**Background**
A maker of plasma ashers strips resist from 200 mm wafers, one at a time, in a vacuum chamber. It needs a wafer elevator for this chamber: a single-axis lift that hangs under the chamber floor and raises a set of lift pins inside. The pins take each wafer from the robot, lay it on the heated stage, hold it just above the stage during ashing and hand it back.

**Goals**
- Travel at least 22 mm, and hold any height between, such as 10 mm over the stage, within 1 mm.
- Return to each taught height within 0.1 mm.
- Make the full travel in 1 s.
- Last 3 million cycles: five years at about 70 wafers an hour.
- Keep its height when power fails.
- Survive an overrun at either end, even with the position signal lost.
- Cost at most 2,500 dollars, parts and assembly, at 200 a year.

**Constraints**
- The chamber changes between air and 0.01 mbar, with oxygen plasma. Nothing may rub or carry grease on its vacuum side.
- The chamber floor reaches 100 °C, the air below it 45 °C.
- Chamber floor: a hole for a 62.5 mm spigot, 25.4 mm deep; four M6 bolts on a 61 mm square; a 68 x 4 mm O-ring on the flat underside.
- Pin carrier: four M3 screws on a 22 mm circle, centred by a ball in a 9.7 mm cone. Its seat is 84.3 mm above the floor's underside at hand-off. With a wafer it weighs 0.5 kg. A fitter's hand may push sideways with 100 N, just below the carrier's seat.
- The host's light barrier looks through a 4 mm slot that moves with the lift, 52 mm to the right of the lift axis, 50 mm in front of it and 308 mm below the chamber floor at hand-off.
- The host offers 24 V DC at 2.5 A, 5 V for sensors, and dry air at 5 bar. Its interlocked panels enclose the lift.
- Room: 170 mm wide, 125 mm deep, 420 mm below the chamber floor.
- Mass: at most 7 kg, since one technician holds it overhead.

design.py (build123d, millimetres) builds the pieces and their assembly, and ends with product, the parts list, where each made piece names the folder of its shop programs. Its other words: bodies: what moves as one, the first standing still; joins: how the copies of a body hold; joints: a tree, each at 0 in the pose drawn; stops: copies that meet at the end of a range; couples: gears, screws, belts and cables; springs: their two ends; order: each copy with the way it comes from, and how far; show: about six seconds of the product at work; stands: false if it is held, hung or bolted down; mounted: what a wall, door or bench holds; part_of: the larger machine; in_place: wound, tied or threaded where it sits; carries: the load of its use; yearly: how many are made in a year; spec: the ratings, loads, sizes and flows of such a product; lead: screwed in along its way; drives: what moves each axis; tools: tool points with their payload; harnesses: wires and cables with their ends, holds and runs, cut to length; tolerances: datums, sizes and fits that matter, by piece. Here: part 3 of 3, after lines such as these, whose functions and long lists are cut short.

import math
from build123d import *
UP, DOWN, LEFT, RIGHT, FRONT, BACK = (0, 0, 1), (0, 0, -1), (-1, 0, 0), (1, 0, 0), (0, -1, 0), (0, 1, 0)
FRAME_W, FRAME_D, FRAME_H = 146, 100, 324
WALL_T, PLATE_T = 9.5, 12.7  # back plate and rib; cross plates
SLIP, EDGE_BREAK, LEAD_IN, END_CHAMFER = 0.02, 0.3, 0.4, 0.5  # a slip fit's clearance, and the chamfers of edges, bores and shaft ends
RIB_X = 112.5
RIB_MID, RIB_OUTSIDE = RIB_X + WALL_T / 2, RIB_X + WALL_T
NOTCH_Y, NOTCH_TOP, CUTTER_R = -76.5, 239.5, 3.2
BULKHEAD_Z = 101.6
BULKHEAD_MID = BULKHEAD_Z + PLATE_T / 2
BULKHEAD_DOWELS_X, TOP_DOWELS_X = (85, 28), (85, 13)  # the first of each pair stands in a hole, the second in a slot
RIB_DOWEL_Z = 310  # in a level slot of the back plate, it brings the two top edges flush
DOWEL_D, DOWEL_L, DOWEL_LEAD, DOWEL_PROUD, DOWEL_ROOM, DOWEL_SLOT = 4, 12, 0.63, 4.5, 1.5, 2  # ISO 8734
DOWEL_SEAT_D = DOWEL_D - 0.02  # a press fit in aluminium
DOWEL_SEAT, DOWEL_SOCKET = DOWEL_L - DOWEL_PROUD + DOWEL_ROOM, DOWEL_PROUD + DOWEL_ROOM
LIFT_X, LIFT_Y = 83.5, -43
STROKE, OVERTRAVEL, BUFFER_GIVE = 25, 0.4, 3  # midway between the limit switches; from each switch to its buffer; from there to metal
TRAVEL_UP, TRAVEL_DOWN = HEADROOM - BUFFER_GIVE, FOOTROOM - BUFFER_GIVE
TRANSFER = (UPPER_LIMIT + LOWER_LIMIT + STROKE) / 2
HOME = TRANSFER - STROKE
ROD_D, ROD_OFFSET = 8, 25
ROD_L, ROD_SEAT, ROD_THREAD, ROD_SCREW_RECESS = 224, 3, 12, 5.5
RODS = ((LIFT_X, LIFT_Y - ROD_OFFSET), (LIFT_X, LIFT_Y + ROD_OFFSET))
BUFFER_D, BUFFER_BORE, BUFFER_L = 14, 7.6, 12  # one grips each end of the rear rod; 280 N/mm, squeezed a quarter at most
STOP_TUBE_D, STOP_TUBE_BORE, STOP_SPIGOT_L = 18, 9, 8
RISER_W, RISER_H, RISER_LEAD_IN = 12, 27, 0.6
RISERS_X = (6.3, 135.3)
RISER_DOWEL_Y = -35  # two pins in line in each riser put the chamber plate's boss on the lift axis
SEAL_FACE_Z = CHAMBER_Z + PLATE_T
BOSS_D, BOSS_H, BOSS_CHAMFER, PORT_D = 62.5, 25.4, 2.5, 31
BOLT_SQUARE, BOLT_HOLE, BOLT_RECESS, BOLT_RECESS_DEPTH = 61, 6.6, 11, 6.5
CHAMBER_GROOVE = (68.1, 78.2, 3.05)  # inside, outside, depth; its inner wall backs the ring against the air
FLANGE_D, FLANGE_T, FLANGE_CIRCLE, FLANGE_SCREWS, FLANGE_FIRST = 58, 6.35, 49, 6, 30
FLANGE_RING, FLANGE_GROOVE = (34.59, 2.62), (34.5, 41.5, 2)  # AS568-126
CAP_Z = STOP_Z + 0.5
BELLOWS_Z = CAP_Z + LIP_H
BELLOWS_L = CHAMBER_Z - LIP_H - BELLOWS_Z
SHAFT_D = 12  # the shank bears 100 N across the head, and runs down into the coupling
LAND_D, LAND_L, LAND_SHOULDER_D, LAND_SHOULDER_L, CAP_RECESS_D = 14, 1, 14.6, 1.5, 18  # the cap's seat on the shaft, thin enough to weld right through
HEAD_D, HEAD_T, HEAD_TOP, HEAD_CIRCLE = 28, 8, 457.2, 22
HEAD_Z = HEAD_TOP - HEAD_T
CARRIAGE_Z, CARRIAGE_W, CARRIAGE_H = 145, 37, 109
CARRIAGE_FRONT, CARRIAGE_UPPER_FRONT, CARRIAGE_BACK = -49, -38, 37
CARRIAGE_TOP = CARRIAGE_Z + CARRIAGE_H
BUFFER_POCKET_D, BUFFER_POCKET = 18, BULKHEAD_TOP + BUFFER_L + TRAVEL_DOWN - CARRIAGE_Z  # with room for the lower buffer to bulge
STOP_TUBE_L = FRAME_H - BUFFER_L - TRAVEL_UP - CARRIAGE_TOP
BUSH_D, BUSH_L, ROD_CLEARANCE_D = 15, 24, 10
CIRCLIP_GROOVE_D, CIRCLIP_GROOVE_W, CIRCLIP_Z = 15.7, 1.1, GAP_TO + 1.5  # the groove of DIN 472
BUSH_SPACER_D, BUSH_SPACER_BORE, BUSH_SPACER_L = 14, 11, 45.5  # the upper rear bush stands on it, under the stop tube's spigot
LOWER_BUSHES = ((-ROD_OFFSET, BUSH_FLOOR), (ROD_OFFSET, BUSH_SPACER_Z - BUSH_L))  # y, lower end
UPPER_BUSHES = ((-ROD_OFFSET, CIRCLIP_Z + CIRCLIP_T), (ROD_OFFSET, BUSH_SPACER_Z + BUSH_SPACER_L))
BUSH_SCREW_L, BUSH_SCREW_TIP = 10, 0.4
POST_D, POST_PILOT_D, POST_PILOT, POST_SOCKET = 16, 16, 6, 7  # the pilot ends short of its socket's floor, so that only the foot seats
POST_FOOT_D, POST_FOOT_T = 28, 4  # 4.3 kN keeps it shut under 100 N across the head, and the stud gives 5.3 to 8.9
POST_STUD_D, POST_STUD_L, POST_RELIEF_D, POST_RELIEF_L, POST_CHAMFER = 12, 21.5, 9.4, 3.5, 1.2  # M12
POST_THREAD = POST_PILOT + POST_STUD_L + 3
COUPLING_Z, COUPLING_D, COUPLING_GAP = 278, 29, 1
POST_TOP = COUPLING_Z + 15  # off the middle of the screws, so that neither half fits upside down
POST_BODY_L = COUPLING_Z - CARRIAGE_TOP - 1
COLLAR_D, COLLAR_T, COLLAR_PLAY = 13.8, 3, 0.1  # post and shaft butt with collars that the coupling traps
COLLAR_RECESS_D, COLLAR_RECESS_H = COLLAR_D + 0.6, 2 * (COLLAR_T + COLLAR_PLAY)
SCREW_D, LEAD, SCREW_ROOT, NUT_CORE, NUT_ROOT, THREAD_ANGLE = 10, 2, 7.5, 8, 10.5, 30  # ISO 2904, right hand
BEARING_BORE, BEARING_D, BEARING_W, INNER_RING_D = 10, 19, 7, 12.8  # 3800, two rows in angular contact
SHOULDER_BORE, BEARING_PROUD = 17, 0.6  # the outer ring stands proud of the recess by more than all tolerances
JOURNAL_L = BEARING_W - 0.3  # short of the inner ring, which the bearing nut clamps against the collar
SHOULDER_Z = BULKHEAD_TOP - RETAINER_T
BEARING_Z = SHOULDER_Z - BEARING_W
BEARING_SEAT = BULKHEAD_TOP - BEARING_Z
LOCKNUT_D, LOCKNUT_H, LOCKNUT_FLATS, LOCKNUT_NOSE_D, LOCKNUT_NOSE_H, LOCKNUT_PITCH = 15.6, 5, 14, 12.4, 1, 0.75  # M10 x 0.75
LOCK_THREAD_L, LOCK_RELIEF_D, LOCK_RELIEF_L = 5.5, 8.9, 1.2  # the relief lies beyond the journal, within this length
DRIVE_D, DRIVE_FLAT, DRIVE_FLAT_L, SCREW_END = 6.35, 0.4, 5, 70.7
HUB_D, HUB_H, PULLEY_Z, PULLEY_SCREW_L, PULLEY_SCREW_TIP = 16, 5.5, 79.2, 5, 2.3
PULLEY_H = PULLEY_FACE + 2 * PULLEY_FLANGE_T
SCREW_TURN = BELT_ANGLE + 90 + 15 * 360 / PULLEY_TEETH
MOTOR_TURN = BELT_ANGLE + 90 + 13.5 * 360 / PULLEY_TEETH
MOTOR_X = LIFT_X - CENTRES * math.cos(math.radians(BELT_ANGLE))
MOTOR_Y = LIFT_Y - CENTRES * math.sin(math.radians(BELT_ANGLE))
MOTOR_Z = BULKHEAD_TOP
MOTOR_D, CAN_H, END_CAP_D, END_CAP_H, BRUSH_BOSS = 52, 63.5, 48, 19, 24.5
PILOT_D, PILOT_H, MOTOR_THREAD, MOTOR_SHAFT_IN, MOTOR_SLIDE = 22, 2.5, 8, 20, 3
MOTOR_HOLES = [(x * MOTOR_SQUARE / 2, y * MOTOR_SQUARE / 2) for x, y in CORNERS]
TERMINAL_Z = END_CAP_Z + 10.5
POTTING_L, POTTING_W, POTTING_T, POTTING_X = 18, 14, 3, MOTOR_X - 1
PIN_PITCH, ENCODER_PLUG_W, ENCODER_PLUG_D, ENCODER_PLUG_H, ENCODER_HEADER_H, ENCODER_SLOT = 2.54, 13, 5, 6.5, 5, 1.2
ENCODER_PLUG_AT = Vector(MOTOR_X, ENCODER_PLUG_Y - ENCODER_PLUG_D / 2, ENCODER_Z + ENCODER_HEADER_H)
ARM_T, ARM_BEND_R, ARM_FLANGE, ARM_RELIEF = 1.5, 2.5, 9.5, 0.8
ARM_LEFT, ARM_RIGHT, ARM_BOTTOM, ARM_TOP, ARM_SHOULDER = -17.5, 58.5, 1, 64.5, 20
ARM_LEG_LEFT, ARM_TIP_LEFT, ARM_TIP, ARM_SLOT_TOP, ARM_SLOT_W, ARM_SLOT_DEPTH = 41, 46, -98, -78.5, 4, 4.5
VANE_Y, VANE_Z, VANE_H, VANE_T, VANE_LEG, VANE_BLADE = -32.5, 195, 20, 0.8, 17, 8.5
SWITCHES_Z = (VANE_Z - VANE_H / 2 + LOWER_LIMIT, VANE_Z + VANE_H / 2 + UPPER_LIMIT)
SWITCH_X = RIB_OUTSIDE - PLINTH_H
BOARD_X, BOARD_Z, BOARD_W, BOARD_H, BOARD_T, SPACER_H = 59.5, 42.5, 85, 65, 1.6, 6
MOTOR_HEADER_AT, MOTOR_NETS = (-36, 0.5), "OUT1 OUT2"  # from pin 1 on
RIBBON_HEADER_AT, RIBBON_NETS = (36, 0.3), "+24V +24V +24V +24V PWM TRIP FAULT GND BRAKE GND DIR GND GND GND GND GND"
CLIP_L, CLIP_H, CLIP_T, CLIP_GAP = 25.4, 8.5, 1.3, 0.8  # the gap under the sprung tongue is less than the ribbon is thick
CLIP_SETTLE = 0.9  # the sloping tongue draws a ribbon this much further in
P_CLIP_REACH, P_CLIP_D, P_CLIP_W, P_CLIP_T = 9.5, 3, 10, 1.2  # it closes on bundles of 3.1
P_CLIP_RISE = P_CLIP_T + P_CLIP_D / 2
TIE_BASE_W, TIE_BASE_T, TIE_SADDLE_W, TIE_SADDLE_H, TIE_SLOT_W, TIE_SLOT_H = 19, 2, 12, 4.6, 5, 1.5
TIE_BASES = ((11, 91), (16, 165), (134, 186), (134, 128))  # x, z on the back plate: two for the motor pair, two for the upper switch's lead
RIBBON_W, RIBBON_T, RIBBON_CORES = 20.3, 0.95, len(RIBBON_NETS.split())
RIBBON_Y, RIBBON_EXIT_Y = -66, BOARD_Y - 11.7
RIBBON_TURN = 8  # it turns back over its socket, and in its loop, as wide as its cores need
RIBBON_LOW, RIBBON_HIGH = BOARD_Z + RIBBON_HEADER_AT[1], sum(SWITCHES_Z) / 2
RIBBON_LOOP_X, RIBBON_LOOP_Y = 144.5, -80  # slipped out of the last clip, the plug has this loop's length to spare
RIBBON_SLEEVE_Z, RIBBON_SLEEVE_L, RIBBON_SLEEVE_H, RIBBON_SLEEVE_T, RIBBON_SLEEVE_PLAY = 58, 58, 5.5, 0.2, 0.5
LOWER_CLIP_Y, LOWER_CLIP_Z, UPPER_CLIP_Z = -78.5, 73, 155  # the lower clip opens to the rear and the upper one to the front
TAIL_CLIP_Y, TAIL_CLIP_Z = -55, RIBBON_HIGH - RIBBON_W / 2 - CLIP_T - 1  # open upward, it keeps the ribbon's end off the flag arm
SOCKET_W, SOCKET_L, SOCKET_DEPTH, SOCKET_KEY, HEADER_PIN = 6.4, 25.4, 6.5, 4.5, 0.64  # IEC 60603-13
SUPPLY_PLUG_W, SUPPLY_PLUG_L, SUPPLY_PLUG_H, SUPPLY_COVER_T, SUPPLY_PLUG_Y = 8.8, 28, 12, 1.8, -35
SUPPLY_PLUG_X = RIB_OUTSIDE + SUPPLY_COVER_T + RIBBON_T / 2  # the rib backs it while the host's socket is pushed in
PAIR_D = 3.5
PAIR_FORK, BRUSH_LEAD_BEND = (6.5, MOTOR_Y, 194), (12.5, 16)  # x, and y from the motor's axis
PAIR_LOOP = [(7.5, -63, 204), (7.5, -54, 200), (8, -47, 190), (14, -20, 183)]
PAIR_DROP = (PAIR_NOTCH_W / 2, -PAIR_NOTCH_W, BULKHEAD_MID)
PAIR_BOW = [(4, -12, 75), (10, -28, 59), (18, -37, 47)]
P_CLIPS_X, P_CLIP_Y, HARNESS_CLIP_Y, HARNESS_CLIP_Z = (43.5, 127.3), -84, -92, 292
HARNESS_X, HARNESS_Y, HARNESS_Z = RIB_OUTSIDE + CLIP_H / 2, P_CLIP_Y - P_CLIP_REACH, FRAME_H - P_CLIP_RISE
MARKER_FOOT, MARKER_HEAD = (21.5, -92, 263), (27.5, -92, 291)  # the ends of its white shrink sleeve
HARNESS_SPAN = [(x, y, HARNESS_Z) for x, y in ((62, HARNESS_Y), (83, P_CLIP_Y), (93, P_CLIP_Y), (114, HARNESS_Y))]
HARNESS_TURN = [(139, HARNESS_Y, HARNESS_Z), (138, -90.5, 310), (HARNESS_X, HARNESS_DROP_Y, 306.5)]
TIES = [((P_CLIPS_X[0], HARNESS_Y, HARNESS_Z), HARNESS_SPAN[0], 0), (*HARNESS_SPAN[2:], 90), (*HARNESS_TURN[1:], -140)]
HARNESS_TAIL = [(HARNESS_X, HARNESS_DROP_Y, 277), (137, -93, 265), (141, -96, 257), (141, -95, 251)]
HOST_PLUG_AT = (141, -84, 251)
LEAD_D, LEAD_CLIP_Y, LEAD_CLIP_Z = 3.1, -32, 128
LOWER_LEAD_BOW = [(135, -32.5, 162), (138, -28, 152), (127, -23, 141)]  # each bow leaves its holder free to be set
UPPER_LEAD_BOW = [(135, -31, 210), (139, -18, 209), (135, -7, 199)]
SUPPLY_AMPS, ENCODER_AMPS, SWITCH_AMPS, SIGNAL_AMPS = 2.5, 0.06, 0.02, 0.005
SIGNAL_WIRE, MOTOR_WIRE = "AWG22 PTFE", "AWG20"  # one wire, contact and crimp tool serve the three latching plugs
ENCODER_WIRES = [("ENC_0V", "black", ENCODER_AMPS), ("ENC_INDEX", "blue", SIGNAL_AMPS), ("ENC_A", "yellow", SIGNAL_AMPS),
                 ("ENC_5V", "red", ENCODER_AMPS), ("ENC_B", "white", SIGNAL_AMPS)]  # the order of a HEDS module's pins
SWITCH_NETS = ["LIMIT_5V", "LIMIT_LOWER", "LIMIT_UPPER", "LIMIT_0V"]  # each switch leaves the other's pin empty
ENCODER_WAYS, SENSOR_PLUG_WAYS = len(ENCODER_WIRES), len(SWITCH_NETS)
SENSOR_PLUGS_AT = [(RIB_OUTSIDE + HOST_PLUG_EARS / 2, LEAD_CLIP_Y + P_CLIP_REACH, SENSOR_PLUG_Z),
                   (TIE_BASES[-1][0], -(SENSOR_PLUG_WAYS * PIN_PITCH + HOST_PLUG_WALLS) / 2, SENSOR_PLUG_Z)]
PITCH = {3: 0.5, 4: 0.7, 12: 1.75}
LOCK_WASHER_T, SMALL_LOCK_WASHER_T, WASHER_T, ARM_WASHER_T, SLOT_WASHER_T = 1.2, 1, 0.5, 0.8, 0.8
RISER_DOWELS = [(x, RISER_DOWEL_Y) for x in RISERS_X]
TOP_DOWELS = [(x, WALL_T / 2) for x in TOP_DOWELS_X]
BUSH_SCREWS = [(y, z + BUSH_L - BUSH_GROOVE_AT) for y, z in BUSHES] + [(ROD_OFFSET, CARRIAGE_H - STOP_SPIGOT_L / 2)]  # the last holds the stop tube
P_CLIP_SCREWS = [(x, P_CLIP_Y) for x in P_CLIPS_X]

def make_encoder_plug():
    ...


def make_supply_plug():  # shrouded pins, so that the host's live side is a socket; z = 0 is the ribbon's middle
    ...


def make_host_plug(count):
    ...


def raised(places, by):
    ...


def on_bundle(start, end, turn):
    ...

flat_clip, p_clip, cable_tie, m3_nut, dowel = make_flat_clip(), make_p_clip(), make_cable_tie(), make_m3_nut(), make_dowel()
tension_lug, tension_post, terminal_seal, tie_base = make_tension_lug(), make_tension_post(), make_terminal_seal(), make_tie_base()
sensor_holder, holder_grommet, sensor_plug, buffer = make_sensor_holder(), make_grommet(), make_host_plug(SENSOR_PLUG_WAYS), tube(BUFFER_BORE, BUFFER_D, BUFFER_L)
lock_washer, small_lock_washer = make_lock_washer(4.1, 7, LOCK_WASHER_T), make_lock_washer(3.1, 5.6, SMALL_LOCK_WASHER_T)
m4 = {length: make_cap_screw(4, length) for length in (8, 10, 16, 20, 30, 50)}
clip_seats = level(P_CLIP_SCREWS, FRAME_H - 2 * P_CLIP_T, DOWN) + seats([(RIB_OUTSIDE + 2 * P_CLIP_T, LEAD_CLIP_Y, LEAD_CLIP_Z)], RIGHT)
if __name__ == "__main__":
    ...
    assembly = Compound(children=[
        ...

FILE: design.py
        Plane(origin=(SUPPLY_PLUG_X, SUPPLY_PLUG_Y, RIBBON_HIGH), x_dir=BACK, z_dir=RIGHT).location * make_supply_plug(),  # Supply plug-1
        Location((RIB_X, LOWER_CLIP_Y, LOWER_CLIP_Z), (0, 180, 0)) * flat_clip,  # Flat clip-1
        Location((RIB_X, NOTCH_Y + CLIP_L, UPPER_CLIP_Z), (0, 0, 180)) * flat_clip,  # Flat clip-2
        Location((RIB_OUTSIDE, HARNESS_CLIP_Y, HARNESS_CLIP_Z)) * flat_clip,  # Flat clip-3
        Location((RIB_OUTSIDE, TAIL_CLIP_Y, TAIL_CLIP_Z), (90, 0, 0)) * flat_clip,  # Flat clip-4
        *[Location((x, y, FRAME_H)) * p_clip for x, y in P_CLIP_SCREWS],  # P-clip
        Plane(origin=(RIB_OUTSIDE, LEAD_CLIP_Y, LEAD_CLIP_Z), x_dir=DOWN, z_dir=LEFT).location * p_clip,  # P-clip-3
        *[place * lock_washer for place in clip_seats],  # Clip washer
        *[place * m4[10] for place in raised(clip_seats, LOCK_WASHER_T)],  # Clip screw
        *[on_bundle(*tie) * cable_tie for tie in TIES],  # Cable tie
        *[Location((x, 0, z), (90, 0, 0)) * tie_base for x, z in TIE_BASES],  # Tie base
        Location(ENCODER_PLUG_AT) * make_encoder_plug(),  # Encoder plug-1
        Location(HOST_PLUG_AT, (90, 0, 0)) * make_host_plug(ENCODER_WAYS),  # Host plug-1
        *[Location(at) * sensor_plug for at in SENSOR_PLUGS_AT],  # Sensor plug
    ])


def copies(name, count, first=1):
    return [f"{name}-{k}" for k in range(first, first + count)]


def thread(male, d, pitch, start, end, x=0, y=0):
    return {"male": male, "d": d, "pitch": pitch, "from": [x, y, start], "to": [x, y, end]}


def made(folder, material="aluminium 6061-T6", finish="aluminium", **more):
    return {"folder": folder, "material": material, "finish": finish, **more}


def bought(name, material, finish, grams, **more):
    return {"bought": name, "material": material, "finish": finish, "grams": grams, **more}


def standard(name):
    return {"bought": name, "finish": "stainless"}


def fit(x, y, z, size, position=0.03):
    return {"at": [x, y, z], "size": size, "position": position, "ra": 0.8}


def slip_fit(d, z):
    """A shaft on the piece's axis, SLIP under the H7 bore d; z lies on its skin."""
    return {"at": [-(d - SLIP) / 2, 0, z], "size": "h7"}


def slot_fit(x, y, z, position=0.03):
    """A dowel's slot about that point, sized at its right end."""
    return {"at": [x + (DOWEL_SLOT + DOWEL_D + SLIP) / 2, y, z], "size": "H8", "position": position}


def flat_face(x, y, z, place):
    return {"at": [x, y, z], "place": place}


def seal_face(ring_groove, z):
    return {"at": [sum(ring_groove[:2]) / 4, 0, z], "place": 0.05, "ra": 0.8}


def put(names, way, travel=40):
    return {"put": [names] if isinstance(names, str) else names, "from": way, "travel": travel}


def fasten(name, count, way, travel=35):
    """Washers, then their screws."""
    return [put(copies(f"{name} washer", count), way, 8), put(copies(f"{name} screw", count), way, travel)]


def fasten_locked(name, count, way):
    return [put(copies(f"{name} {part}", count), way, 8 if "washer" in part else 25) for part in ("washer", "lock washer", "screw")]


def riser_steps(k):
    """A dowel is pressed into each side of a riser before it goes on."""
    steps = [{"put": [f"Riser-{k}"]}, put(f"Dowel-{k + 4}", DOWN), put(f"Dowel-{k + 6}", UP)]
    return [{"group": f"riser {k}", "steps": steps}, put(f"@riser {k}", UP)]


def limit_switch_steps(k):
    """A switch is screwed to its holder and gets its plug on the bench, and goes in through the rib."""
    steps = [{"put": [f"Sensor holder-{k}"]}, put(f"Optical sensor-{k}", LEFT), put(copies("Sensor screw", 2, 2 * k - 1), LEFT), put(f"Holder grommet-{k}", RIGHT),
             put(f"Sensor plug-{k}", DOWN, 20)]
    return [{"group": f"switch {k}", "steps": steps}, put(f"@switch {k}", RIGHT)]


MOTOR = "brushed DC servo motor 52 x 81, 24 V 35 W, 0.10 N m, 3300 rpm, with suppression capacitors and 500-line encoder"
BEARING = "double-row angular contact ball bearing 3800-2Z, 10 x 19 x 7, 1.4 kN static"
BUFFER = bought(f"urethane buffer tube {BUFFER_BORE} x {BUFFER_D}, 90 Shore A, cut to {BUFFER_L}", "rubber PU", "black rubber", 1.5)
LOCK_WASHER = bought("spring lock washer M4, DIN 7980, square section, 4.1 x 7 x 1.2", "stainless steel", "stainless", 0.19)
SMALL_LOCK_WASHER = bought("spring lock washer M3, DIN 7980, square section, 3.1 x 5.6 x 1", "stainless steel", "stainless", 0.11)
VACUUM_SIDE = ["Chamber plate-1", "Bellows flange-1", "Bellows-1", "Bellows cap-1", "Lift shaft-1", "Chamber O-ring-1", "Flange O-ring-1"]
HUB_THREADS = [{"male": False, "d": 3, "pitch": PITCH[3], "from": [x * DRIVE_D / 2, y * DRIVE_D / 2, PULLEY_H + HUB_H / 2], "to": [x * HUB_D / 2, y * HUB_D / 2, PULLEY_H + HUB_H / 2]}
               for x, y in ((1, 0), (0, 1))]
FLAG_SLOT_AT = [LIFT_X + (ARM_TIP_LEFT + ARM_RIGHT) / 2, LIFT_Y + CARRIAGE_FRONT - ARM_T, CARRIAGE_Z + ARM_SLOT_TOP - ARM_SLOT_W / 2]
SHAFT_STEM, BOSS_SKIN = [SHAFT_D / 2, 0, (POST_TOP + CAP_Z) / 2 - HEAD_Z], [BOSS_D / 2, 0, PLATE_T + BOSS_H / 2]
RIB_DOWEL_SKIN = [(WALL_T + DOWEL_SEAT_D) / 2, -DOWEL_SEAT / 2, RIB_DOWEL_Z]
BUSH_SPACER_MID, COLLAR_FACE_R = (BUSH_SPACER_BORE + BUSH_SPACER_D) / 4, (SHAFT_D + COLLAR_D - 2 * END_CHAMFER) / 4
THRUST, PEAK_THRUST = 80, 130  # N
JIG_POSITION, TURNED_OVER = 0.1, 0.06  # positions of holes that are drilled into a plate's edge, and of what is cut from its other side


# ---- Harnesses: a number in a run is the free length to the next hold or end


def ribbon_core(pin, net):
    """The cores of each pole share the supply's current."""
    amps = SUPPLY_AMPS / RIBBON_NETS.split().count(net) if net in ("+24V", "GND") else SIGNAL_AMPS
    return [net, str(pin), str(pin), "red" if pin == 1 else "grey", round(amps, 3)]


def brush_end(k, side):
    """Where the lead of the front (-1) or rear (1) brush leaves the silicone over its terminal."""
    return {"on": f"Terminal potting-{k}", "by": "lead", "at": [POTTING_X - POTTING_L / 2, MOTOR_Y + side * (BRUSH_BOSS + POTTING_T / 2), TERMINAL_Z], "out": LEFT}


def tied(k, d, aside=0, **more):
    """An upright bundle of that diameter, tied onto a tie base's saddle."""
    x, z = TIE_BASES[k - 1]
    return {"tie": f"Tie base-{k}", "at": [x + aside, -TIE_SADDLE_H - d / 2, z], "along": DOWN, **more}


def clamped(k, at, along):
    """A P-clip is put round the bundle, and its screw closes it."""
    return {"by": f"P-clip-{k}", "at": at, "along": along, "after": f"Clip screw-{k}"}


def limit_harness(k, end, holds, way):
    """A switch's leads are sleeved and passed through its holder on the bench; then their crimped contacts are latched into the plug."""
    wires = [("LIMIT_5V", "brown", SWITCH_AMPS), (f"LIMIT_{end.upper()}", "black", SIGNAL_AMPS), ("LIMIT_0V", "blue", SWITCH_AMPS + SIGNAL_AMPS)]
    return {
        "name": f"{end} limit",
        "after": f"Sensor plug-{k}",
        "ends": {"switch": {"on": f"Optical sensor-{k}", "by": "lead", "at": [SWITCH_X, VANE_Y, SWITCHES_Z[k - 1]], "out": RIGHT, "row": BACK, "pitch": PIN_PITCH / 2},
                 "host": {"on": f"Sensor plug-{k}", "drawn": f"Sensor plug-{k}", "by": f"SL {SENSOR_PLUG_WAYS}", "at": SENSOR_PLUGS_AT[k - 1], "out": UP, "row": BACK,
                          "fitted_in_place": True, "keyed": "each switch has its own signal pin, so either of the host's two sockets serves"}},
        "holds": holds,
        "runs": [{"via": ["switch", *way, "host"], "cover": "sleeve"}],
        "wires": [[net, f"switch.{pin}", f"host.{SWITCH_NETS.index(net) + 1}", f"{SIGNAL_WIRE} {colour}", amps] for pin, (net, colour, amps) in enumerate(wires, 1)],
    }


LIMIT_HARNESSES = [
    limit_harness(1, "Lower", {"clamp": clamped(3, [RIB_OUTSIDE + P_CLIP_RISE, LEAD_CLIP_Y + P_CLIP_REACH, LEAD_CLIP_Z], DOWN)},
                  [64, *LOWER_LEAD_BOW, "clamp", 39]),
    limit_harness(2, "Upper", {name: tied(k, LEAD_D, after="Holder screw-3") for name, k in (("upper tie", 3), ("lower tie", 4))},
                  [70, *UPPER_LEAD_BOW, "upper tie", 59, "lower tie", 39]),
]

# The motor's own leads are sleeved, twisted and crimped on the bench; the pair passes no hole, so the motor comes out with its plug on
MOTOR_HARNESS = {
    "name": "Motor pair",
    "after": "Board screw-1",
    "ends": {"J2": {"board": "Driver board-1", "ref": "J2"}, "front": brush_end(1, -1), "rear": brush_end(2, 1)},
    "holds": {"fork": {"at": PAIR_FORK, "along": UP}, "upper tie": tied(2, PAIR_D), "lower tie": tied(1, PAIR_D, -TIE_SADDLE_W / 2)},
    "runs": [*[{"via": [end, 35, [BRUSH_LEAD_BEND[0], MOTOR_Y + side * BRUSH_LEAD_BEND[1], TERMINAL_Z], "fork"], "cover": "shrink"} for end, side in (("front", -1), ("rear", 1))],
             {"via": ["fork", 92, *PAIR_LOOP, "upper tie", 76, PAIR_DROP, "lower tie", 73, *PAIR_BOW, "J2"], "cover": "twisted"}],
    "wires": [[net, f"J2.{pin}", f"{end}.1", f"{MOTOR_WIRE} {colour}", SUPPLY_AMPS]
              for pin, (net, end, colour) in enumerate(zip(MOTOR_NETS.split(), ("front", "rear"), ("orange", "brown")), 1)],
}

# The ribbon is sleeved, pressed, folded and tested whole, and clipped to the loose rib: no plug has to pass the wireway or the pulley
RIBBON_X = RIB_X - CLIP_T - RIBBON_T / 2
RIBBON_FOLD_X, RIBBON_TAIL_X = RIBBON_X - RIBBON_T, RIB_OUTSIDE + CLIP_T + RIBBON_T / 2
RIBBON_EXIT_X, RIBBON_OVER_Y = BOARD_X + RIBBON_HEADER_AT[0] - SOCKET_W / 2 - RIBBON_TURN / 2, RIBBON_EXIT_Y - RIBBON_TURN
RIBBON_FOOT = [[x, y, RIBBON_LOW] for x, y in ((RIBBON_EXIT_X, RIBBON_EXIT_Y), (RIBBON_EXIT_X - RIBBON_TURN / 4, RIBBON_EXIT_Y - RIBBON_TURN / 2),
                                               (RIBBON_EXIT_X, RIBBON_OVER_Y), (RIBBON_FOLD_X, RIBBON_OVER_Y), (RIBBON_FOLD_X, RIBBON_Y))]
RIBBON_HEAD = [[x, y, RIBBON_HIGH] for x, y in ((RIBBON_X, RIBBON_Y), (RIBBON_X, RIBBON_LOOP_Y), (RIBBON_LOOP_X, RIBBON_LOOP_Y),
                                                (RIBBON_LOOP_X, RIBBON_LOOP_Y + RIBBON_TURN), (RIBBON_TAIL_X, RIBBON_LOOP_Y + RIBBON_TURN))]
RIBBON_HARNESS = {
    "name": "Ribbon",
    "after": "Supply plug-1",
    "ends": {"J1": {"board": "Driver board-1", "ref": "J1", "exit": LEFT, "after": "Board screw-1"},
             "host": {"on": "Supply plug-1", "drawn": "Supply plug-1", "by": f"IDC {RIBBON_CORES}", "out": FRONT, "row": DOWN,
                      "at": [SUPPLY_PLUG_X, SUPPLY_PLUG_Y - SUPPLY_PLUG_W / 2, RIBBON_HIGH]}},
    "holds": {"lower clip": {"by": "Flat clip-1", "at": [RIBBON_X - RIBBON_SLEEVE_T, RIBBON_Y + CLIP_SETTLE, LOWER_CLIP_Z], "along": UP, "row": BACK},
              "upper clip": {"by": "Flat clip-2", "at": [RIBBON_X, RIBBON_Y, UPPER_CLIP_Z], "along": UP, "row": BACK},
              "tail clip": {"by": "Flat clip-4", "at": [RIBBON_TAIL_X, TAIL_CLIP_Y, RIBBON_HIGH + CLIP_SETTLE], "along": BACK, "row": DOWN}},
    "runs": [{"via": ["J1", 102, *RIBBON_FOOT, "lower clip", UPPER_CLIP_Z - LOWER_CLIP_Z, "upper clip", 119, *RIBBON_HEAD, "tail clip", 16, "host"], "dressed": True}],
    "cables": [{"kind": f"ribbon {RIBBON_CORES}-way", "from": "J1", "to": "host", "cores": [ribbon_core(pin, net) for pin, net in enumerate(RIBBON_NETS.split(), 1)]}],
}

# Made whole on the bench, in PTFE for the warm top plate. The P-clips take any pull; the flat clip only guides the tail down the rib
ENCODER_HARNESS = {
    "name": "Encoder",
    "after": "Host plug-1",
    "ends": {"encoder": {"on": "Encoder header-1", "drawn": "Encoder plug-1", "by": f"KK 254 {ENCODER_WAYS}", "at": ENCODER_PLUG_AT + (0, 0, ENCODER_PLUG_H), "out": UP, "row": RIGHT},
             "host": {"on": "Host plug-1", "drawn": "Host plug-1", "by": f"SL {ENCODER_WAYS}", "at": HOST_PLUG_AT, "out": FRONT, "row": DOWN,
                      "keyed": "five ways, where the limit switches' plugs have four"}},
    "holds": {"marker foot": {"at": MARKER_FOOT, "along": UP}, "marker head": {"at": MARKER_HEAD, "along": [0.3, 0, 1]},
              **{name: clamped(k, [x, HARNESS_Y, HARNESS_Z], RIGHT) for k, (name, x) in enumerate(zip(("left clamp", "right clamp"), P_CLIPS_X), 1)}},
    "runs": [["encoder", 57, "marker foot"], {"via": ["marker foot", 29, "marker head"], "cover": "white shrink"}, ["marker head", 39, "left clamp"],
             {"via": ["left clamp", 88, *HARNESS_SPAN, "right clamp", 104, *HARNESS_TURN, *HARNESS_TAIL, "host"], "dressed": True}],
    "wires": [[net, f"encoder.{pin}", f"host.{pin}", f"{SIGNAL_WIRE} {colour}", amps] for pin, (net, colour, amps) in enumerate(ENCODER_WIRES, 1)],
}

product = {
    "name": "Process chamber wafer elevator",
    "yearly": 200,
    "part_of": "plasma asher",
    "stands": False,
    "mounted": ["Chamber plate-1"],
    "pieces": {
        "Back plate": made("back_plate"),
        "Side rib": made("side_rib"),
        "Bulkhead": made("bulkhead"),
        "Top plate": made("top_plate"),
        "Riser": made("riser"),
        "Chamber plate": made("chamber_plate"),
        "Bellows flange": made("bellows_flange", "stainless steel 316L", "stainless"),
        "Bellows": made("bellows", "stainless steel 316L", "stainless"),
        "Bellows cap": made("bellows_cap", "stainless steel 316L", "stainless"),
        "Lift shaft": made("lift_shaft", "stainless steel 316L", "stainless"),
        "Carriage": made("carriage", threads=[thread(False, POST_STUD_D, PITCH[POST_STUD_D], CARRIAGE_H - POST_SOCKET, CARRIAGE_H - POST_THREAD)]),
        "Lift post": made("lift_post", "stainless steel 303", "stainless",
                          threads=[thread(True, POST_STUD_D, PITCH[POST_STUD_D], -POST_PILOT - POST_RELIEF_L, -POST_PILOT - POST_STUD_L)]),
        "Coupling block": made("coupling_block"),
        "Coupling cap": made("coupling_cap"),
        "Flag arm": made("flag_arm", "structural steel S355", "black paint"),
        "Limit vane": made("limit_vane", "stainless steel 304", "stainless"),
        "Sensor holder": made("sensor_holder"),
        "Lead screw": made("lead_screw", "stainless steel 303", "stainless",
                           threads=[thread(True, BEARING_BORE, LOCKNUT_PITCH, -JOURNAL_L - LOCK_RELIEF_L, -JOURNAL_L - LOCK_THREAD_L)]),
        "Lead nut": made("lead_nut", "acetal (POM)", "#d8321e plastic"),
        "Take-up nut": made("take_up_nut", "acetal (POM)", "#d8321e plastic"),
        "Nut spring": made("nut_spring", "stainless steel 304", "stainless"),
        "Bearing retainer": made("bearing_retainer", "stainless steel 304", "stainless"),
        "Bearing nut": made("bearing_nut", "stainless steel 303", "stainless", threads=[thread(False, BEARING_BORE, LOCKNUT_PITCH, 0, LOCKNUT_H)]),
        "Stop tube": made("stop_tube"),
        "Bush spacer": made("bush_spacer"),
        "Tension strap": made("tension_strap", "stainless steel 304", "stainless"),
        "Tension lug": made("tension_lug", "stainless steel 304", "stainless"),
        "Tension post": made("tension_post"),
        "Driver board": made("driver_board", "FR4", "#1f7a4a plastic"),

        "Chamber O-ring": {"bought": "ORING 68x4", "material": "silicone", "finish": "#a8381c rubber"},
        "Flange O-ring": {"bought": "ORING 34.59x2.62", "material": "rubber FKM", "finish": "black rubber"},
        "Guide rod": bought("hardened and ground linear shaft 8 h6 x 224, 60 HRC, one end tapped M4", "stainless steel 440C", "chrome", 86,
                            threads=[thread(False, 4, PITCH[4], 0, ROD_THREAD)]),
        "Ball bush": bought("linear ball bush 8 x 15 x 24, standard, 274 N dynamic, 392 N static, greased, with a wiper at each end", "bearing steel", "ground steel", 16),
        "Bush circlip": bought("bore circlip with inverted lugs JV 15 x 1, groove 15.7 x 1.1", "spring steel", "blackened spring steel", 0.6, flexible=True),
        "Stop sleeve": BUFFER,
        "Upper buffer": BUFFER,
        "Dowel": bought("hardened dowel pin 4 m6 x 12, steel, ISO 8734", "hardened steel, 60 HRC", "ground steel", 1.18),
        "Bearing inner ring": bought(BEARING, "bearing steel", "ground steel", 2.7),
        "Bearing outer ring": bought(BEARING, "bearing steel", "ground steel", 5.3),
        "Pulley": bought("timing pulley GT2, 75 teeth, 9 mm belt, bore 6.35 H7, ordered with four 3.5 side holes on 38.9", "aluminium 6061", "aluminium", 64, threads=HUB_THREADS),
        "Timing belt": bought("timing belt GT2, 2 mm pitch, 9 wide, endless, 260 long, 130 teeth", "rubber", "black rubber", 3, flexible=True),
        "Motor case": bought(MOTOR, "steel", "brass", 600, threads=[thread(False, 3, PITCH[3], 0, MOTOR_THREAD, x, y) for x, y in MOTOR_HOLES]),
        "Motor shaft": bought(MOTOR, "stainless steel", "stainless", 14),
        "Motor end cap": bought(MOTOR, "zinc", "dark grey paint", 120),
        "Terminal potting": bought(MOTOR, "silicone", "white plastic", 0.6),
        "Encoder": bought(MOTOR, "steel", "zinc steel", 40),
        "Encoder header": bought(MOTOR, "PBT", "grey plastic", 1),
        "Optical sensor": bought(f"slotted optical limit sensor 5 V, open collector, H21 outline, 3.2 mm gap, two ears, ordered with three {SIGNAL_WIRE} leads", "PC", "black plastic", 1.5),
        "Sensor plug": bought("keyed latching crimp plug 1x4, SL, 2.54 mm pitch, gold-plated contacts", "PBT", "black plastic", 2.1),
        "Holder grommet": bought("slit push-in cable grommet for an 8.5 hole, bore 5, 9 long", "rubber EPDM", "black rubber", 0.6),

        "H-bridge": bought("H-bridge chip LMD18200, 55 V 3 A, 11-lead TO-220", "epoxy", "dark grey plastic", 5.5),
        "Bridge heat sink": bought("channel heat sink 24.5 x 13.5 x 21, 18 K/W", "aluminium", "black paint", 3.4),
        "Regulator": bought("5 V regulator chip LM7805, TO-220", "epoxy", "dark grey plastic", 2),
        "Regulator heat sink": bought("channel heat sink 13.8 x 9.5 x 21, 27 K/W", "aluminium", "black paint", 2),
        "Supply plug": bought("insulation-displacement box plug 2x8, 2.54 mm pitch, keyed, gold-plated, 4 A on the four pins that share the 24 V DC", "PBT", "#a9a9a6 plastic", 3),
        "Flat clip": bought("self-adhesive flat cable clip 25 x 25", "pa66", "#d9d3a0 plastic", 2, flexible=True),
        "P-clip": bought("clear nylon cable clamp 3 mm, 10 wide, M4", "pa6", "clear", 0.5, flexible=True),
        "Cable tie": bought("miniature cable tie 2.3 x 90, nylon", "pa66", "black plastic", 0.1, flexible=True),
        "Tie base": bought("self-adhesive cable tie base 19 x 19", "pa66", "black plastic", 0.9),
        "Ribbon sleeve": bought("flat insulating sleeve 22 wide, 0.2 wall", "PVC", "black plastic", 0.7, flexible=True),
        "Encoder plug": bought("polarised crimp plug 1x5, KK 254, 2.54 mm pitch, gold-plated contacts", "pa66", "#7a2a22 plastic", 0.7),
        "Host plug": bought("keyed latching crimp plug 1x5, SL, 2.54 mm pitch, gold-plated contacts", "PBT", "black plastic", 2.5),

        "Back screw": standard("ISO4762 M4x16"),
        "Side screw": standard("ISO4762 M4x16"),
        "Top screw": standard("ISO4762 M4x20"),
        "Sunk top screw": standard("ISO4762 M4x16"),
        "Riser screw": standard("ISO4762 M4x30"),
        "Chamber screw": standard("ISO4762 M4x50"),
        "Flange screw": standard("ISO4762 M4x16"),
        "Rod screw": standard("ISO4762 M4x16"),
        "Stop screw": standard("ISO4762 M4x8"),
        "Coupling screw": standard("ISO4762 M4x30"),
        "Clip screw": standard("ISO4762 M4x10"),
        "Flag screw": standard("ISO4762 M3x8"),
        "Sensor screw": standard("ISO4762 M3x8"),
        "Holder screw": standard("ISO4762 M3x10"),
        "Nut screw": standard("ISO4762 M3x10"),
        "Retainer screw": standard("ISO10642 M3x10"),
        "Board screw": standard("ISO4762 M3x16"),
        "Motor screw": standard("ISO4762 M3x20"),
        "Post screw": standard("ISO4762 M3x20"),
        "Tension screw": standard("ISO4762 M3x20"),
        "Vane screw": standard("ISO7380 M3x6"),
        "Sink screw": standard("ISO7380 M3x6"),
        "Sink nut": standard("ISO4032 M3"),
        "Bush set screw": bought("cone point set screw M4 x 10, ISO 4027", "stainless steel", "stainless", 0.6,
                                 threads=[thread(True, 4, PITCH[4], 0, (4 - BUSH_SCREW_TIP) / 2 - BUSH_SCREW_L)]),
        "Pulley set screw": standard("ISO4026 M3x5"),
        **{f"{name} washer": LOCK_WASHER for name in ("Chamber", "Flange", "Rod", "Stop", "Coupling", "Clip")},
        **{f"{name} washer": standard("ISO7089 M3") for name in ("Nut", "Motor", "Holder")},
        **{f"{name} lock washer": SMALL_LOCK_WASHER for name in ("Motor", "Holder")},
        "Slot washer": standard("ISO7089 M4"),
        "Flag washer": bought("flat washer 3.2 x 8 x 0.8", "stainless steel", "stainless", 0.26),
        "Board spacer": bought("aluminium round spacer M3 x 6, plain, outside 6", "aluminium", "aluminium", 0.33),
    },
    "bodies": {
        "frame": ["Back plate-1"],
        "carriage": ["Carriage-1", *copies("Ball bush", 4), "Bush circlip-1", "Bush spacer-1", *copies("Bush set screw", 5), "Stop tube-1", "Lift post-1",
                     "Coupling block-1", "Coupling cap-1", *copies("Coupling washer", 4), *copies("Coupling screw", 4), "Bellows cap-1", "Lift shaft-1",
                     "Flag arm-1", *copies("Flag washer", 4), *copies("Flag screw", 4), "Limit vane-1", *copies("Vane screw", 2),
                     "Lead nut-1", "Nut spring-1", "Take-up nut-1", *copies("Nut washer", 3), *copies("Nut screw", 3)],
        "screw": ["Lead screw-1", "Bearing inner ring-1", "Bearing nut-1", "Pulley-1", *copies("Pulley set screw", 2)],
        "rotor": ["Motor shaft-1", "Pulley-2", *copies("Pulley set screw", 2, 3)],
    },
    "joins": [
        ["Bellows-1", "Bellows flange-1", "weld"],
        ["Lift shaft-1", "Bellows cap-1", "weld"],  # by laser from the air side, right through, so that it leaves no crevice
        *[[lug, "Tension strap-1", "solder"] for lug in copies("Tension lug", 2)],  # silver braze, by torch
        *[[pin, "Bulkhead-1", "press"] for pin in copies("Dowel", 2)],
        *[[pin, "Back plate-1", "press"] for pin in copies("Dowel", 2, 3)],
        *[[pin, f"Riser-{k % 2 + 1}", "press"] for k, pin in enumerate(copies("Dowel", 4, 5))],
        ["Dowel-9", "Side rib-1", "press"],
        ["Bush circlip-1", "Carriage-1", "snap"],
        ["Chamber O-ring-1", "Chamber plate-1", "press"],  # it hugs its groove's inner wall until the chamber floor squeezes it
        *[[buffer, "Guide rod-2", "press"] for buffer in ("Stop sleeve-1", "Upper buffer-1")],
        *[[f"Holder grommet-{k}", f"Sensor holder-{k}", "press"] for k in (1, 2)],
        ["Bearing nut-1", "Lead screw-1", "glue"],
        ["Lift post-1", "Carriage-1", "glue"],
        *[[screw, "Bulkhead-1", "glue"] for screw in copies("Retainer screw", 3)],
        *[[screw, f"Pulley-{k // 2 + 1}", "glue"] for k, screw in enumerate(copies("Pulley set screw", 4))],
        *[[screw, "Carriage-1", "glue"] for screw in copies("Nut screw", 3) + copies("Bush set screw", 5) + copies("Vane screw", 2) + copies("Flag screw", 4)],
        *[[part, "Driver board-1", "solder"] for part in ("H-bridge-1", "Regulator-1")],
        ["Encoder plug-1", "Encoder header-1", "press"],
        *[[clip, "Side rib-1", "glue"] for clip in copies("Flat clip", 4)],
        *[[base, "Back plate-1", "glue"] for base in copies("Tie base", len(TIE_BASES))],
    ],
    "joints": [
        {"name": "lift", "type": "slide", "on": "frame", "moves": "carriage", "at": [LIFT_X, LIFT_Y, CARRIAGE_Z], "axis": UP, "range": [-TRAVEL_DOWN, TRAVEL_UP]},
        {"name": "lead screw", "type": "hinge", "on": "frame", "moves": "screw", "at": [LIFT_X, LIFT_Y, BEARING_Z + BEARING_W / 2], "axis": DOWN},
        {"name": "motor", "type": "hinge", "on": "frame", "moves": "rotor", "at": [MOTOR_X, MOTOR_Y, MOTOR_Z], "axis": DOWN},
    ],
    "couples": [
        *[{"follows": "lead screw", "drive": "lift", "ratio": 360 / LEAD, "between": ["Lead screw-1", nut]} for nut in ("Lead nut-1", "Take-up nut-1")],
        {"follows": "motor", "drive": "lead screw", "between": ["Pulley-2", "Pulley-1"], "belt": "Timing belt-1"},
    ],
    "stops": [
        {"joint": "lift", "at": -TRAVEL_DOWN, "between": ["Carriage-1", "Stop sleeve-1"]},
        {"joint": "lift", "at": TRAVEL_UP, "between": ["Stop tube-1", "Upper buffer-1"]},
    ],
    "springs": [{"copy": "Bellows-1", "from": ["carriage", [LIFT_X, LIFT_Y, BELLOWS_Z]], "to": ["frame", [LIFT_X, LIFT_Y, BELLOWS_Z + BELLOWS_L]]}],
    # The motor gives 0.10 N m, 0.14 at the 2.5 A limit. The nuts are of red self-lubricating acetal and run greased; at a friction of 0.12
    # the rated thrust takes 0.075 N m and the peak 0.12. Without power the preloaded nuts hold the height.
    # With the encoder lost, the board's voltage limit holds the lift to 80 mm/s. Reversed at the switch, it meets a buffer with 450 N at most.
    # Driven on, it stalls there with 750 N at most, short of metal and at half the bearing's rating; a finger at the pulley frees it.
    # The host homes, and runs the last 2 mm of each stroke, at 10 mm/s.
    "drives": [{"joint": "lift", "by": ["Motor case-1", "Motor shaft-1"], "rated": THRUST, "peak": PEAK_THRUST, "speed": 50, "brake": False}],
    "carries": [{"on": ["Lift shaft-1"], "newtons": 5}],
    "tools": [{"on": "Lift shaft-1", "at": [LIFT_X, LIFT_Y, HEAD_TOP], "payload_kg": 0.5}],
    # Supply: 24 V DC, 2.5 A from the host through the ribbon to J1, on four cores, and back on seven; the host fuses it at 3.15 A, and its
    # stop button and panel interlocks cut it. The belt and screw are open: the host's panels guard them.
    # Logic: 5 V, 20 mA from the board's regulator; pulse width, direction and brake come in on the ribbon, heat warning and current limit go out.
    # Motor: 2.5 A at most from the H-bridge, through J2 and the twisted pair.
    # Encoder: 5 V, 60 mA from the host, with A, B and index, on five wires that keep away from the motor pair.
    # Optical sensors: 5 V, 40 mA from the host, on three wires and a plug each; the host stops the motor. It limits each 5 V feed to 0.5 A.
    # Every electric part stands on the frame, so no wire moves with the lift.
    "harnesses": [*LIMIT_HARNESSES, MOTOR_HARNESS, RIBBON_HARNESS, ENCODER_HARNESS],
    "order": [
        {"put": ["Back plate-1"]},
        put(copies("Dowel", 2, 3), UP),
        put(copies("Tie base", len(TIE_BASES)), FRONT),  # tie bases and flat clips stick by acrylic foam tape, on faces wiped with alcohol
        {"group": "rib", "steps": [
            {"put": ["Side rib-1"]},
            put("Dowel-9", BACK),
            put(copies("Flat clip", 2), LEFT),
            put(copies("Flat clip", 2, 3), RIGHT),
            {"put": ["Ribbon sleeve-1"], "in_place": "threaded"},  # it comes on the ribbon
            put("Supply plug-1", RIGHT, 20),
        ]},
        put("@rib", FRONT),

        {"group": "bulkhead", "steps": [{"put": ["Bulkhead-1"]}, put(copies("Dowel", 2), BACK)]},
        {"put": ["@bulkhead"], "path": [[0, -DOWEL_SOCKET, 0], [-FRAME_W, 0, 0]]},  # its wireway closes over the ribbon; then its dowels go home
        put(copies("Back screw", 6), BACK),
        put(copies("Side screw", 2), RIGHT),
        put(["Bearing outer ring-1", "Bearing inner ring-1"], UP),
        put("Bearing retainer-1", UP),
        put(copies("Retainer screw", 3), UP),  # 0.5 N m
        *fasten("Stop", 2, UP),
        put(copies("Guide rod", 2), UP),
        *fasten("Rod", 2, DOWN),
        put("Stop sleeve-1", UP, 230),
        {"group": "nut", "steps": [
            {"put": ["Lead nut-1"]},
            put("Take-up nut-1", UP),
            # The screw lifts the take-up nut by DOG_PLAY before it enters: a 0.6 feeler then goes between the nuts, and a 1.4 doesn't
            {**put("Lead screw-1", DOWN, 60), "lead": LEAD, "at": [LIFT_X, LIFT_Y, CARRIAGE_Z]},
            put("Nut spring-1", UP),
        ]},
        {"group": "slide", "steps": [
            {"put": ["Carriage-1"]},
            put("Lift post-1", UP),  # 16 N m, with thread lock
            put(copies("Ball bush", 2), UP, 120),
            put("Bush circlip-1", UP),
            put("Bush spacer-1", UP, 90),
            put(copies("Ball bush", 2, 3), UP),
            put("Stop tube-1", UP),
            put(copies("Bush set screw", 5), RIGHT),  # with the carriage upright, each groove lies before its screw: run in until they touch, not tightened
            put("@nut", DOWN, 60),
            *fasten("Nut", 3, DOWN),  # tightened to 0.25 N m through the bulkhead, once the nut has found its centre on the rods
            put("Limit vane-1", RIGHT),
            put(copies("Vane screw", 2), RIGHT),
        ]},
        put("@slide", UP, 270),
        put("Bearing nut-1", DOWN),  # 3 N m
        put("Upper buffer-1", UP, 90),
        put("Top plate-1", UP),
        put(copies("Top screw", 3) + copies("Sunk top screw", 2), UP),
        *riser_steps(1),
        *riser_steps(2),
        put(copies("Riser screw", 4), UP),
        {"group": "weldment", "steps": [
            {"put": ["Lift shaft-1"]},
            put("Bellows flange-1", DOWN, 90),
            put("Bellows-1", DOWN, 80),
            put("Bellows cap-1", DOWN),
        ]},
        {"group": "feedthrough", "steps": [
            {"put": ["@weldment"]},
            put("Flange O-ring-1", UP, 100),
            put("Chamber plate-1", UP, 110),
            put(copies("Slot washer", FLANGE_SCREWS), DOWN, 8),
            *fasten("Flange", FLANGE_SCREWS, DOWN),  # tightened on a gauge that pins the head's threads to the chamber bolts' holes
        ]},
        put("@feedthrough", UP, 80),
        *fasten("Chamber", 4, DOWN, 60),
        {"put": ["Coupling cap-1"], "path": [[8, 0, 0], [0, -80, 0]]},
        put("Coupling block-1", LEFT, 90),
        *fasten("Coupling", 4, LEFT),
        put(copies("Tension post", 2), UP),
        put(copies("Post screw", 4), UP),
        {"group": "strap", "steps": [{"put": ["Tension strap-1"]}, put("Tension lug-1", FRONT), put("Tension lug-2", BACK)]},
        put("@strap", UP),
        put(copies("Tension screw", 2), LEFT),
        put(["Motor case-1", "Motor shaft-1", "Motor end cap-1", *copies("Terminal potting", 2), "Encoder-1", "Encoder header-1"], UP, 50),
        *fasten_locked("Motor", 4, DOWN),  # locked once the belt is drawn to 20 N a span
        # The belt can't pass a fitted pulley's flange: it is laid round both on the bench ("threaded"), and the three go on together
        {"group": "belt drive", "steps": [{"put": copies("Pulley", 2)}, {"put": ["Timing belt-1"], "in_place": "threaded"}]},
        put("@belt drive", DOWN),  # the ribbon's free end lies flat on the rib meanwhile
        put("Pulley set screw-1", Vector(RIGHT).rotate(Axis.Z, SCREW_TURN), 8),
        put("Pulley set screw-2", Vector(BACK).rotate(Axis.Z, SCREW_TURN), 8),
        put("Pulley set screw-3", Vector(RIGHT).rotate(Axis.Z, MOTOR_TURN), 8),
        put("Pulley set screw-4", Vector(BACK).rotate(Axis.Z, MOTOR_TURN), 8),
        *limit_switch_steps(1),
        *limit_switch_steps(2),
        *fasten_locked("Holder", 4, RIGHT),
        *[put(name, RIGHT) for name in ("P-clip-3", "Clip washer-3", "Clip screw-3")],
        {"group": "bridge", "steps": [{"put": ["Bridge heat sink-1"]}, put("H-bridge-1", DOWN), put("Sink screw-1", DOWN), put("Sink nut-1", UP)]},
        {"group": "regulator", "steps": [{"put": ["Regulator heat sink-1"]}, put("Regulator-1", DOWN), put("Sink screw-2", DOWN), put("Sink nut-2", UP)]},
        {"group": "driver", "steps": [{"put": ["Driver board-1"]}, put("@bridge", FRONT), put("@regulator", FRONT)]},
        put(copies("Board spacer", 4), FRONT),
        put("@driver", FRONT, 8),
        put(copies("Board screw", 4), FRONT),
        put("Encoder plug-1", UP),
        put("Host plug-1", BACK, 20),
        put(copies("P-clip", 2), DOWN, 10),
        *fasten("Clip", 2, DOWN, 10),
        {"put": copies("Cable tie", 3), "in_place": "tied"},
        put("Flag arm-1", FRONT),
        *fasten("Flag", 4, FRONT),
        put("Chamber O-ring-1", UP, 100),
    ],
    # Take the wafer, lay it on the stage, hold it 10 mm up for ashing, hand it back
    "show": [
        {"move": {"lift": TRANSFER}, "seconds": 0.8},
        {"move": {"lift": HOME}, "seconds": 2},
        {"move": {"lift": HOME + 12}, "seconds": 1.2},
        {"move": {"lift": TRANSFER}, "seconds": 1.2},
        {"move": {"lift": 0}, "seconds": 0.8},
    ],
    "tolerances": {
        "Bulkhead": {"general": "ISO 2768-mK", "datums": [[RIB_X / 2, -10, PLATE_T], [RIB_X / 3, 0, PLATE_T / 2], [RIB_X, -10, PLATE_T / 2]],
                     "features": [fit(LIFT_X, LIFT_Y, PLATE_T / 2, "H7"), *[fit(x, y, PLATE_T - ROD_SEAT / 2, "H7") for x, y in RODS],
                                  *[fit(x, -DOWEL_SEAT / 2, PLATE_T / 2, "H7", JIG_POSITION) for x in BULKHEAD_DOWELS_X],
                                  flat_face(LIFT_X, LIFT_Y + (SHOULDER_BORE + BEARING_D) / 4, PLATE_T - BEARING_SEAT, 0.05)]},
        "Back plate": {"general": "ISO 2768-mK", "datums": [[FRAME_W / 2, 0, FRAME_H / 2], [FRAME_W / 3, WALL_T / 2, FRAME_H], [0, WALL_T / 2, FRAME_H / 2]],
                       "features": [fit(BULKHEAD_DOWELS_X[0], DOWEL_SOCKET / 2, BULKHEAD_MID, "H7"),
                                    slot_fit(BULKHEAD_DOWELS_X[1], DOWEL_SOCKET / 2, BULKHEAD_MID), slot_fit(RIB_MID, DOWEL_SOCKET / 2, RIB_DOWEL_Z),
                                    *[fit(x, y, FRAME_H - DOWEL_SEAT / 2, "H7", JIG_POSITION) for x, y in TOP_DOWELS]]},
        "Side rib": {"general": "ISO 2768-mK", "datums": [[WALL_T / 2, 0, FRAME_H / 2], RIB_DOWEL_SKIN, [0, -FRAME_D / 2, BULKHEAD_Z / 2]],
                     "features": [{"at": RIB_DOWEL_SKIN, "size": "H7"}, flat_face(WALL_T / 2, -FRAME_D / 2, FRAME_H, 0.025)]},
        "Top plate": {"general": "ISO 2768-mK", "datums": [[RIB_X / 3, LIFT_Y, 0], *[[x + ROD_D / 2, y, PLATE_T / 2] for x, y in RODS]],
                      "features": [*[fit(x, y, PLATE_T / 2, "H7") for x, y in RODS], fit(*TOP_DOWELS[0], DOWEL_SOCKET / 2, "H7"), slot_fit(*TOP_DOWELS[1], DOWEL_SOCKET / 2),
                                   *[fit(x, y, PLATE_T - DOWEL_SOCKET / 2, "H7", TURNED_OVER) for x, y in RISER_DOWELS]]},
        "Riser": {"general": "ISO 2768-mK", "datums": [[RISER_W / 3, LIFT_Y, 0]],
                  "features": [flat_face(RISER_W / 3, LIFT_Y, RISER_H, 0.02), fit(0, RISER_DOWEL_Y, RISER_H / 2, "H7")]},
        "Carriage": {"general": "ISO 2768-mK", "datums": [[CARRIAGE_W / 3, 0, CARRIAGE_H], *[[-BUSH_D / 2, y, z + BUSH_L / 2] for y, z in UPPER_BUSHES]],
                     "features": [*[fit(0, y, z + BUSH_L / 4, "H7") for y, z in LOWER_BUSHES + UPPER_BUSHES[:1]], fit(0, 0, CARRIAGE_H - POST_PILOT / 2, "H7"),
                                  *[flat_face((ROD_CLEARANCE_D + BUSH_D) / 4, y, z, 0.05) for y, z in LOWER_BUSHES],
                                  flat_face((BUSH_D + CIRCLIP_GROOVE_D) / 4, -ROD_OFFSET, CIRCLIP_Z, 0.05), flat_face(BUFFER_D / 2, ROD_OFFSET, BUFFER_POCKET, 0.1),
                                  *[{"at": [CARRIAGE_W / 3, y, z], "position": JIG_POSITION} for y, z in BUSH_SCREWS]]},
        "Bush spacer": {"general": "ISO 2768-mK", "datums": [[BUSH_SPACER_MID, 0, 0]], "features": [flat_face(BUSH_SPACER_MID, 0, BUSH_SPACER_L, 0.05)]},
        "Stop tube": {"general": "ISO 2768-mK", "datums": [[(BUSH_D + STOP_TUBE_D) / 4, 0, 0]],
                      "features": [*[slip_fit(BUSH_D, -quarter * STOP_SPIGOT_L / 4) for quarter in (1, 3)], flat_face(BUFFER_D / 2, 0, STOP_TUBE_L, 0.1)]},
        "Lift post": {"general": "ISO 2768-mK", "datums": [[(POST_PILOT_D + POST_FOOT_D) / 4, 0, 0], [(POST_PILOT_D - SLIP) / 2, 0, -POST_PILOT / 2]],
                      "features": [slip_fit(POST_PILOT_D, -POST_PILOT / 2), fit(SHAFT_D / 2, 0, POST_BODY_L + COLLAR_T, "h7"),
                                   *[flat_face(COLLAR_FACE_R, 0, POST_TOP - CARRIAGE_TOP - below, 0.025) for below in (0, COLLAR_T)]]},
        "Lift shaft": {"general": "ISO 2768-mK", "datums": [SHAFT_STEM, [SHAFT_D / 3, 0, POST_TOP - HEAD_Z]],
                       "features": [{"at": SHAFT_STEM, "size": "h7"}, slip_fit(LAND_D, CAP_Z + LAND_L / 2 - HEAD_Z), flat_face(HEAD_CIRCLE / 2, 0, HEAD_T, 0.05),
                                    flat_face(COLLAR_FACE_R, 0, POST_TOP + COLLAR_T - HEAD_Z, 0.05)]},
        "Bellows cap": {"general": "ISO 2768-mK", "features": [fit(LAND_D / 2, 0, LAND_L / 2, "H7")]},
        **{name: {"general": "ISO 2768-mK",
                  "features": [fit(side * SHAFT_D / 2, 0, COLLAR_T, "H7"),
                               *[flat_face(side * COLLAR_FACE_R, 0, POST_TOP - COUPLING_Z + end * COLLAR_RECESS_H / 2, 0.04) for end in (-1, 1)]]}
           for name, side in (("Coupling block", -1), ("Coupling cap", 1))},
        "Lead screw": {"general": "ISO 2768-mK", "features": [fit(BEARING_BORE / 2, 0, -JOURNAL_L / 2, "js6"), slip_fit(DRIVE_D, PULLEY_Z - SHOULDER_Z)]},
        "Chamber plate": {"general": "ISO 2768-mK", "datums": [[-BOSS_D, 0, PLATE_T], BOSS_SKIN],
                          "features": [seal_face(CHAMBER_GROOVE, PLATE_T - CHAMBER_GROOVE[2]), seal_face(FLANGE_GROOVE, FLANGE_T), {"at": BOSS_SKIN, "size": "h9"},
                                       fit(RISERS_X[0] - LIFT_X, RISER_DOWEL_Y - LIFT_Y, DOWEL_SOCKET / 2, "H7", TURNED_OVER),
                                       slot_fit(RISERS_X[1] - LIFT_X, RISER_DOWEL_Y - LIFT_Y, DOWEL_SOCKET / 2, TURNED_OVER)]},
        "Bellows flange": {"general": "ISO 2768-mK", "features": [seal_face(FLANGE_GROOVE, FLANGE_T - FLANGE_GROOVE[2])]},
    },
    "spec": {
        "grams": 5900,
        "size": [154, 111, 457],
        "work": [{"drive": "motor", "by": "motor", "out": "lift", "travel": STROKE, "newtons": THRUST, "rated": 100}],
        "loads": [{"on": "Bellows cap-1", "newtons": 35, "way": UP, "at": [LIFT_X, LIFT_Y, CAP_Z]},  # 1 bar on the bellows' 346 mm2
                  {"on": "Lift shaft-1", "newtons": 100, "way": RIGHT, "at": [LIFT_X, LIFT_Y, HEAD_Z + HEAD_T / 2]}],  # a hand, while the spider is fitted
        "volts": 24,
        "watts": 60,
        "wafer": 200,
        "rpm": 1500,
        "mbar": 0.01,
        "bar": 1,
        "bake_c": 100,
        "range_c": [15, 100],
        "meets": ["O2 plasma"],
        "vacuum": VACUUM_SIDE,
        "wetted": VACUUM_SIDE,
        "mates": [["Chamber plate-1", "chamber floor port 62.5, four M6 on a 61 square, O-ring 68 x 4", [LIFT_X, LIFT_Y, SEAL_FACE_Z], UP],
                  ["Lift shaft-1", "lift pin spider, four M3 on 22", [LIFT_X, LIFT_Y, HEAD_TOP], UP],
                  ["Flag arm-1", "the host's light barrier, through a 4 mm slot", FLAG_SLOT_AT, FRONT],
                  ["Chamber plate-1", f"holes {BOLT_SQUARE}"], ["Lift shaft-1", f"PCD {HEAD_CIRCLE}"]],
    },
}
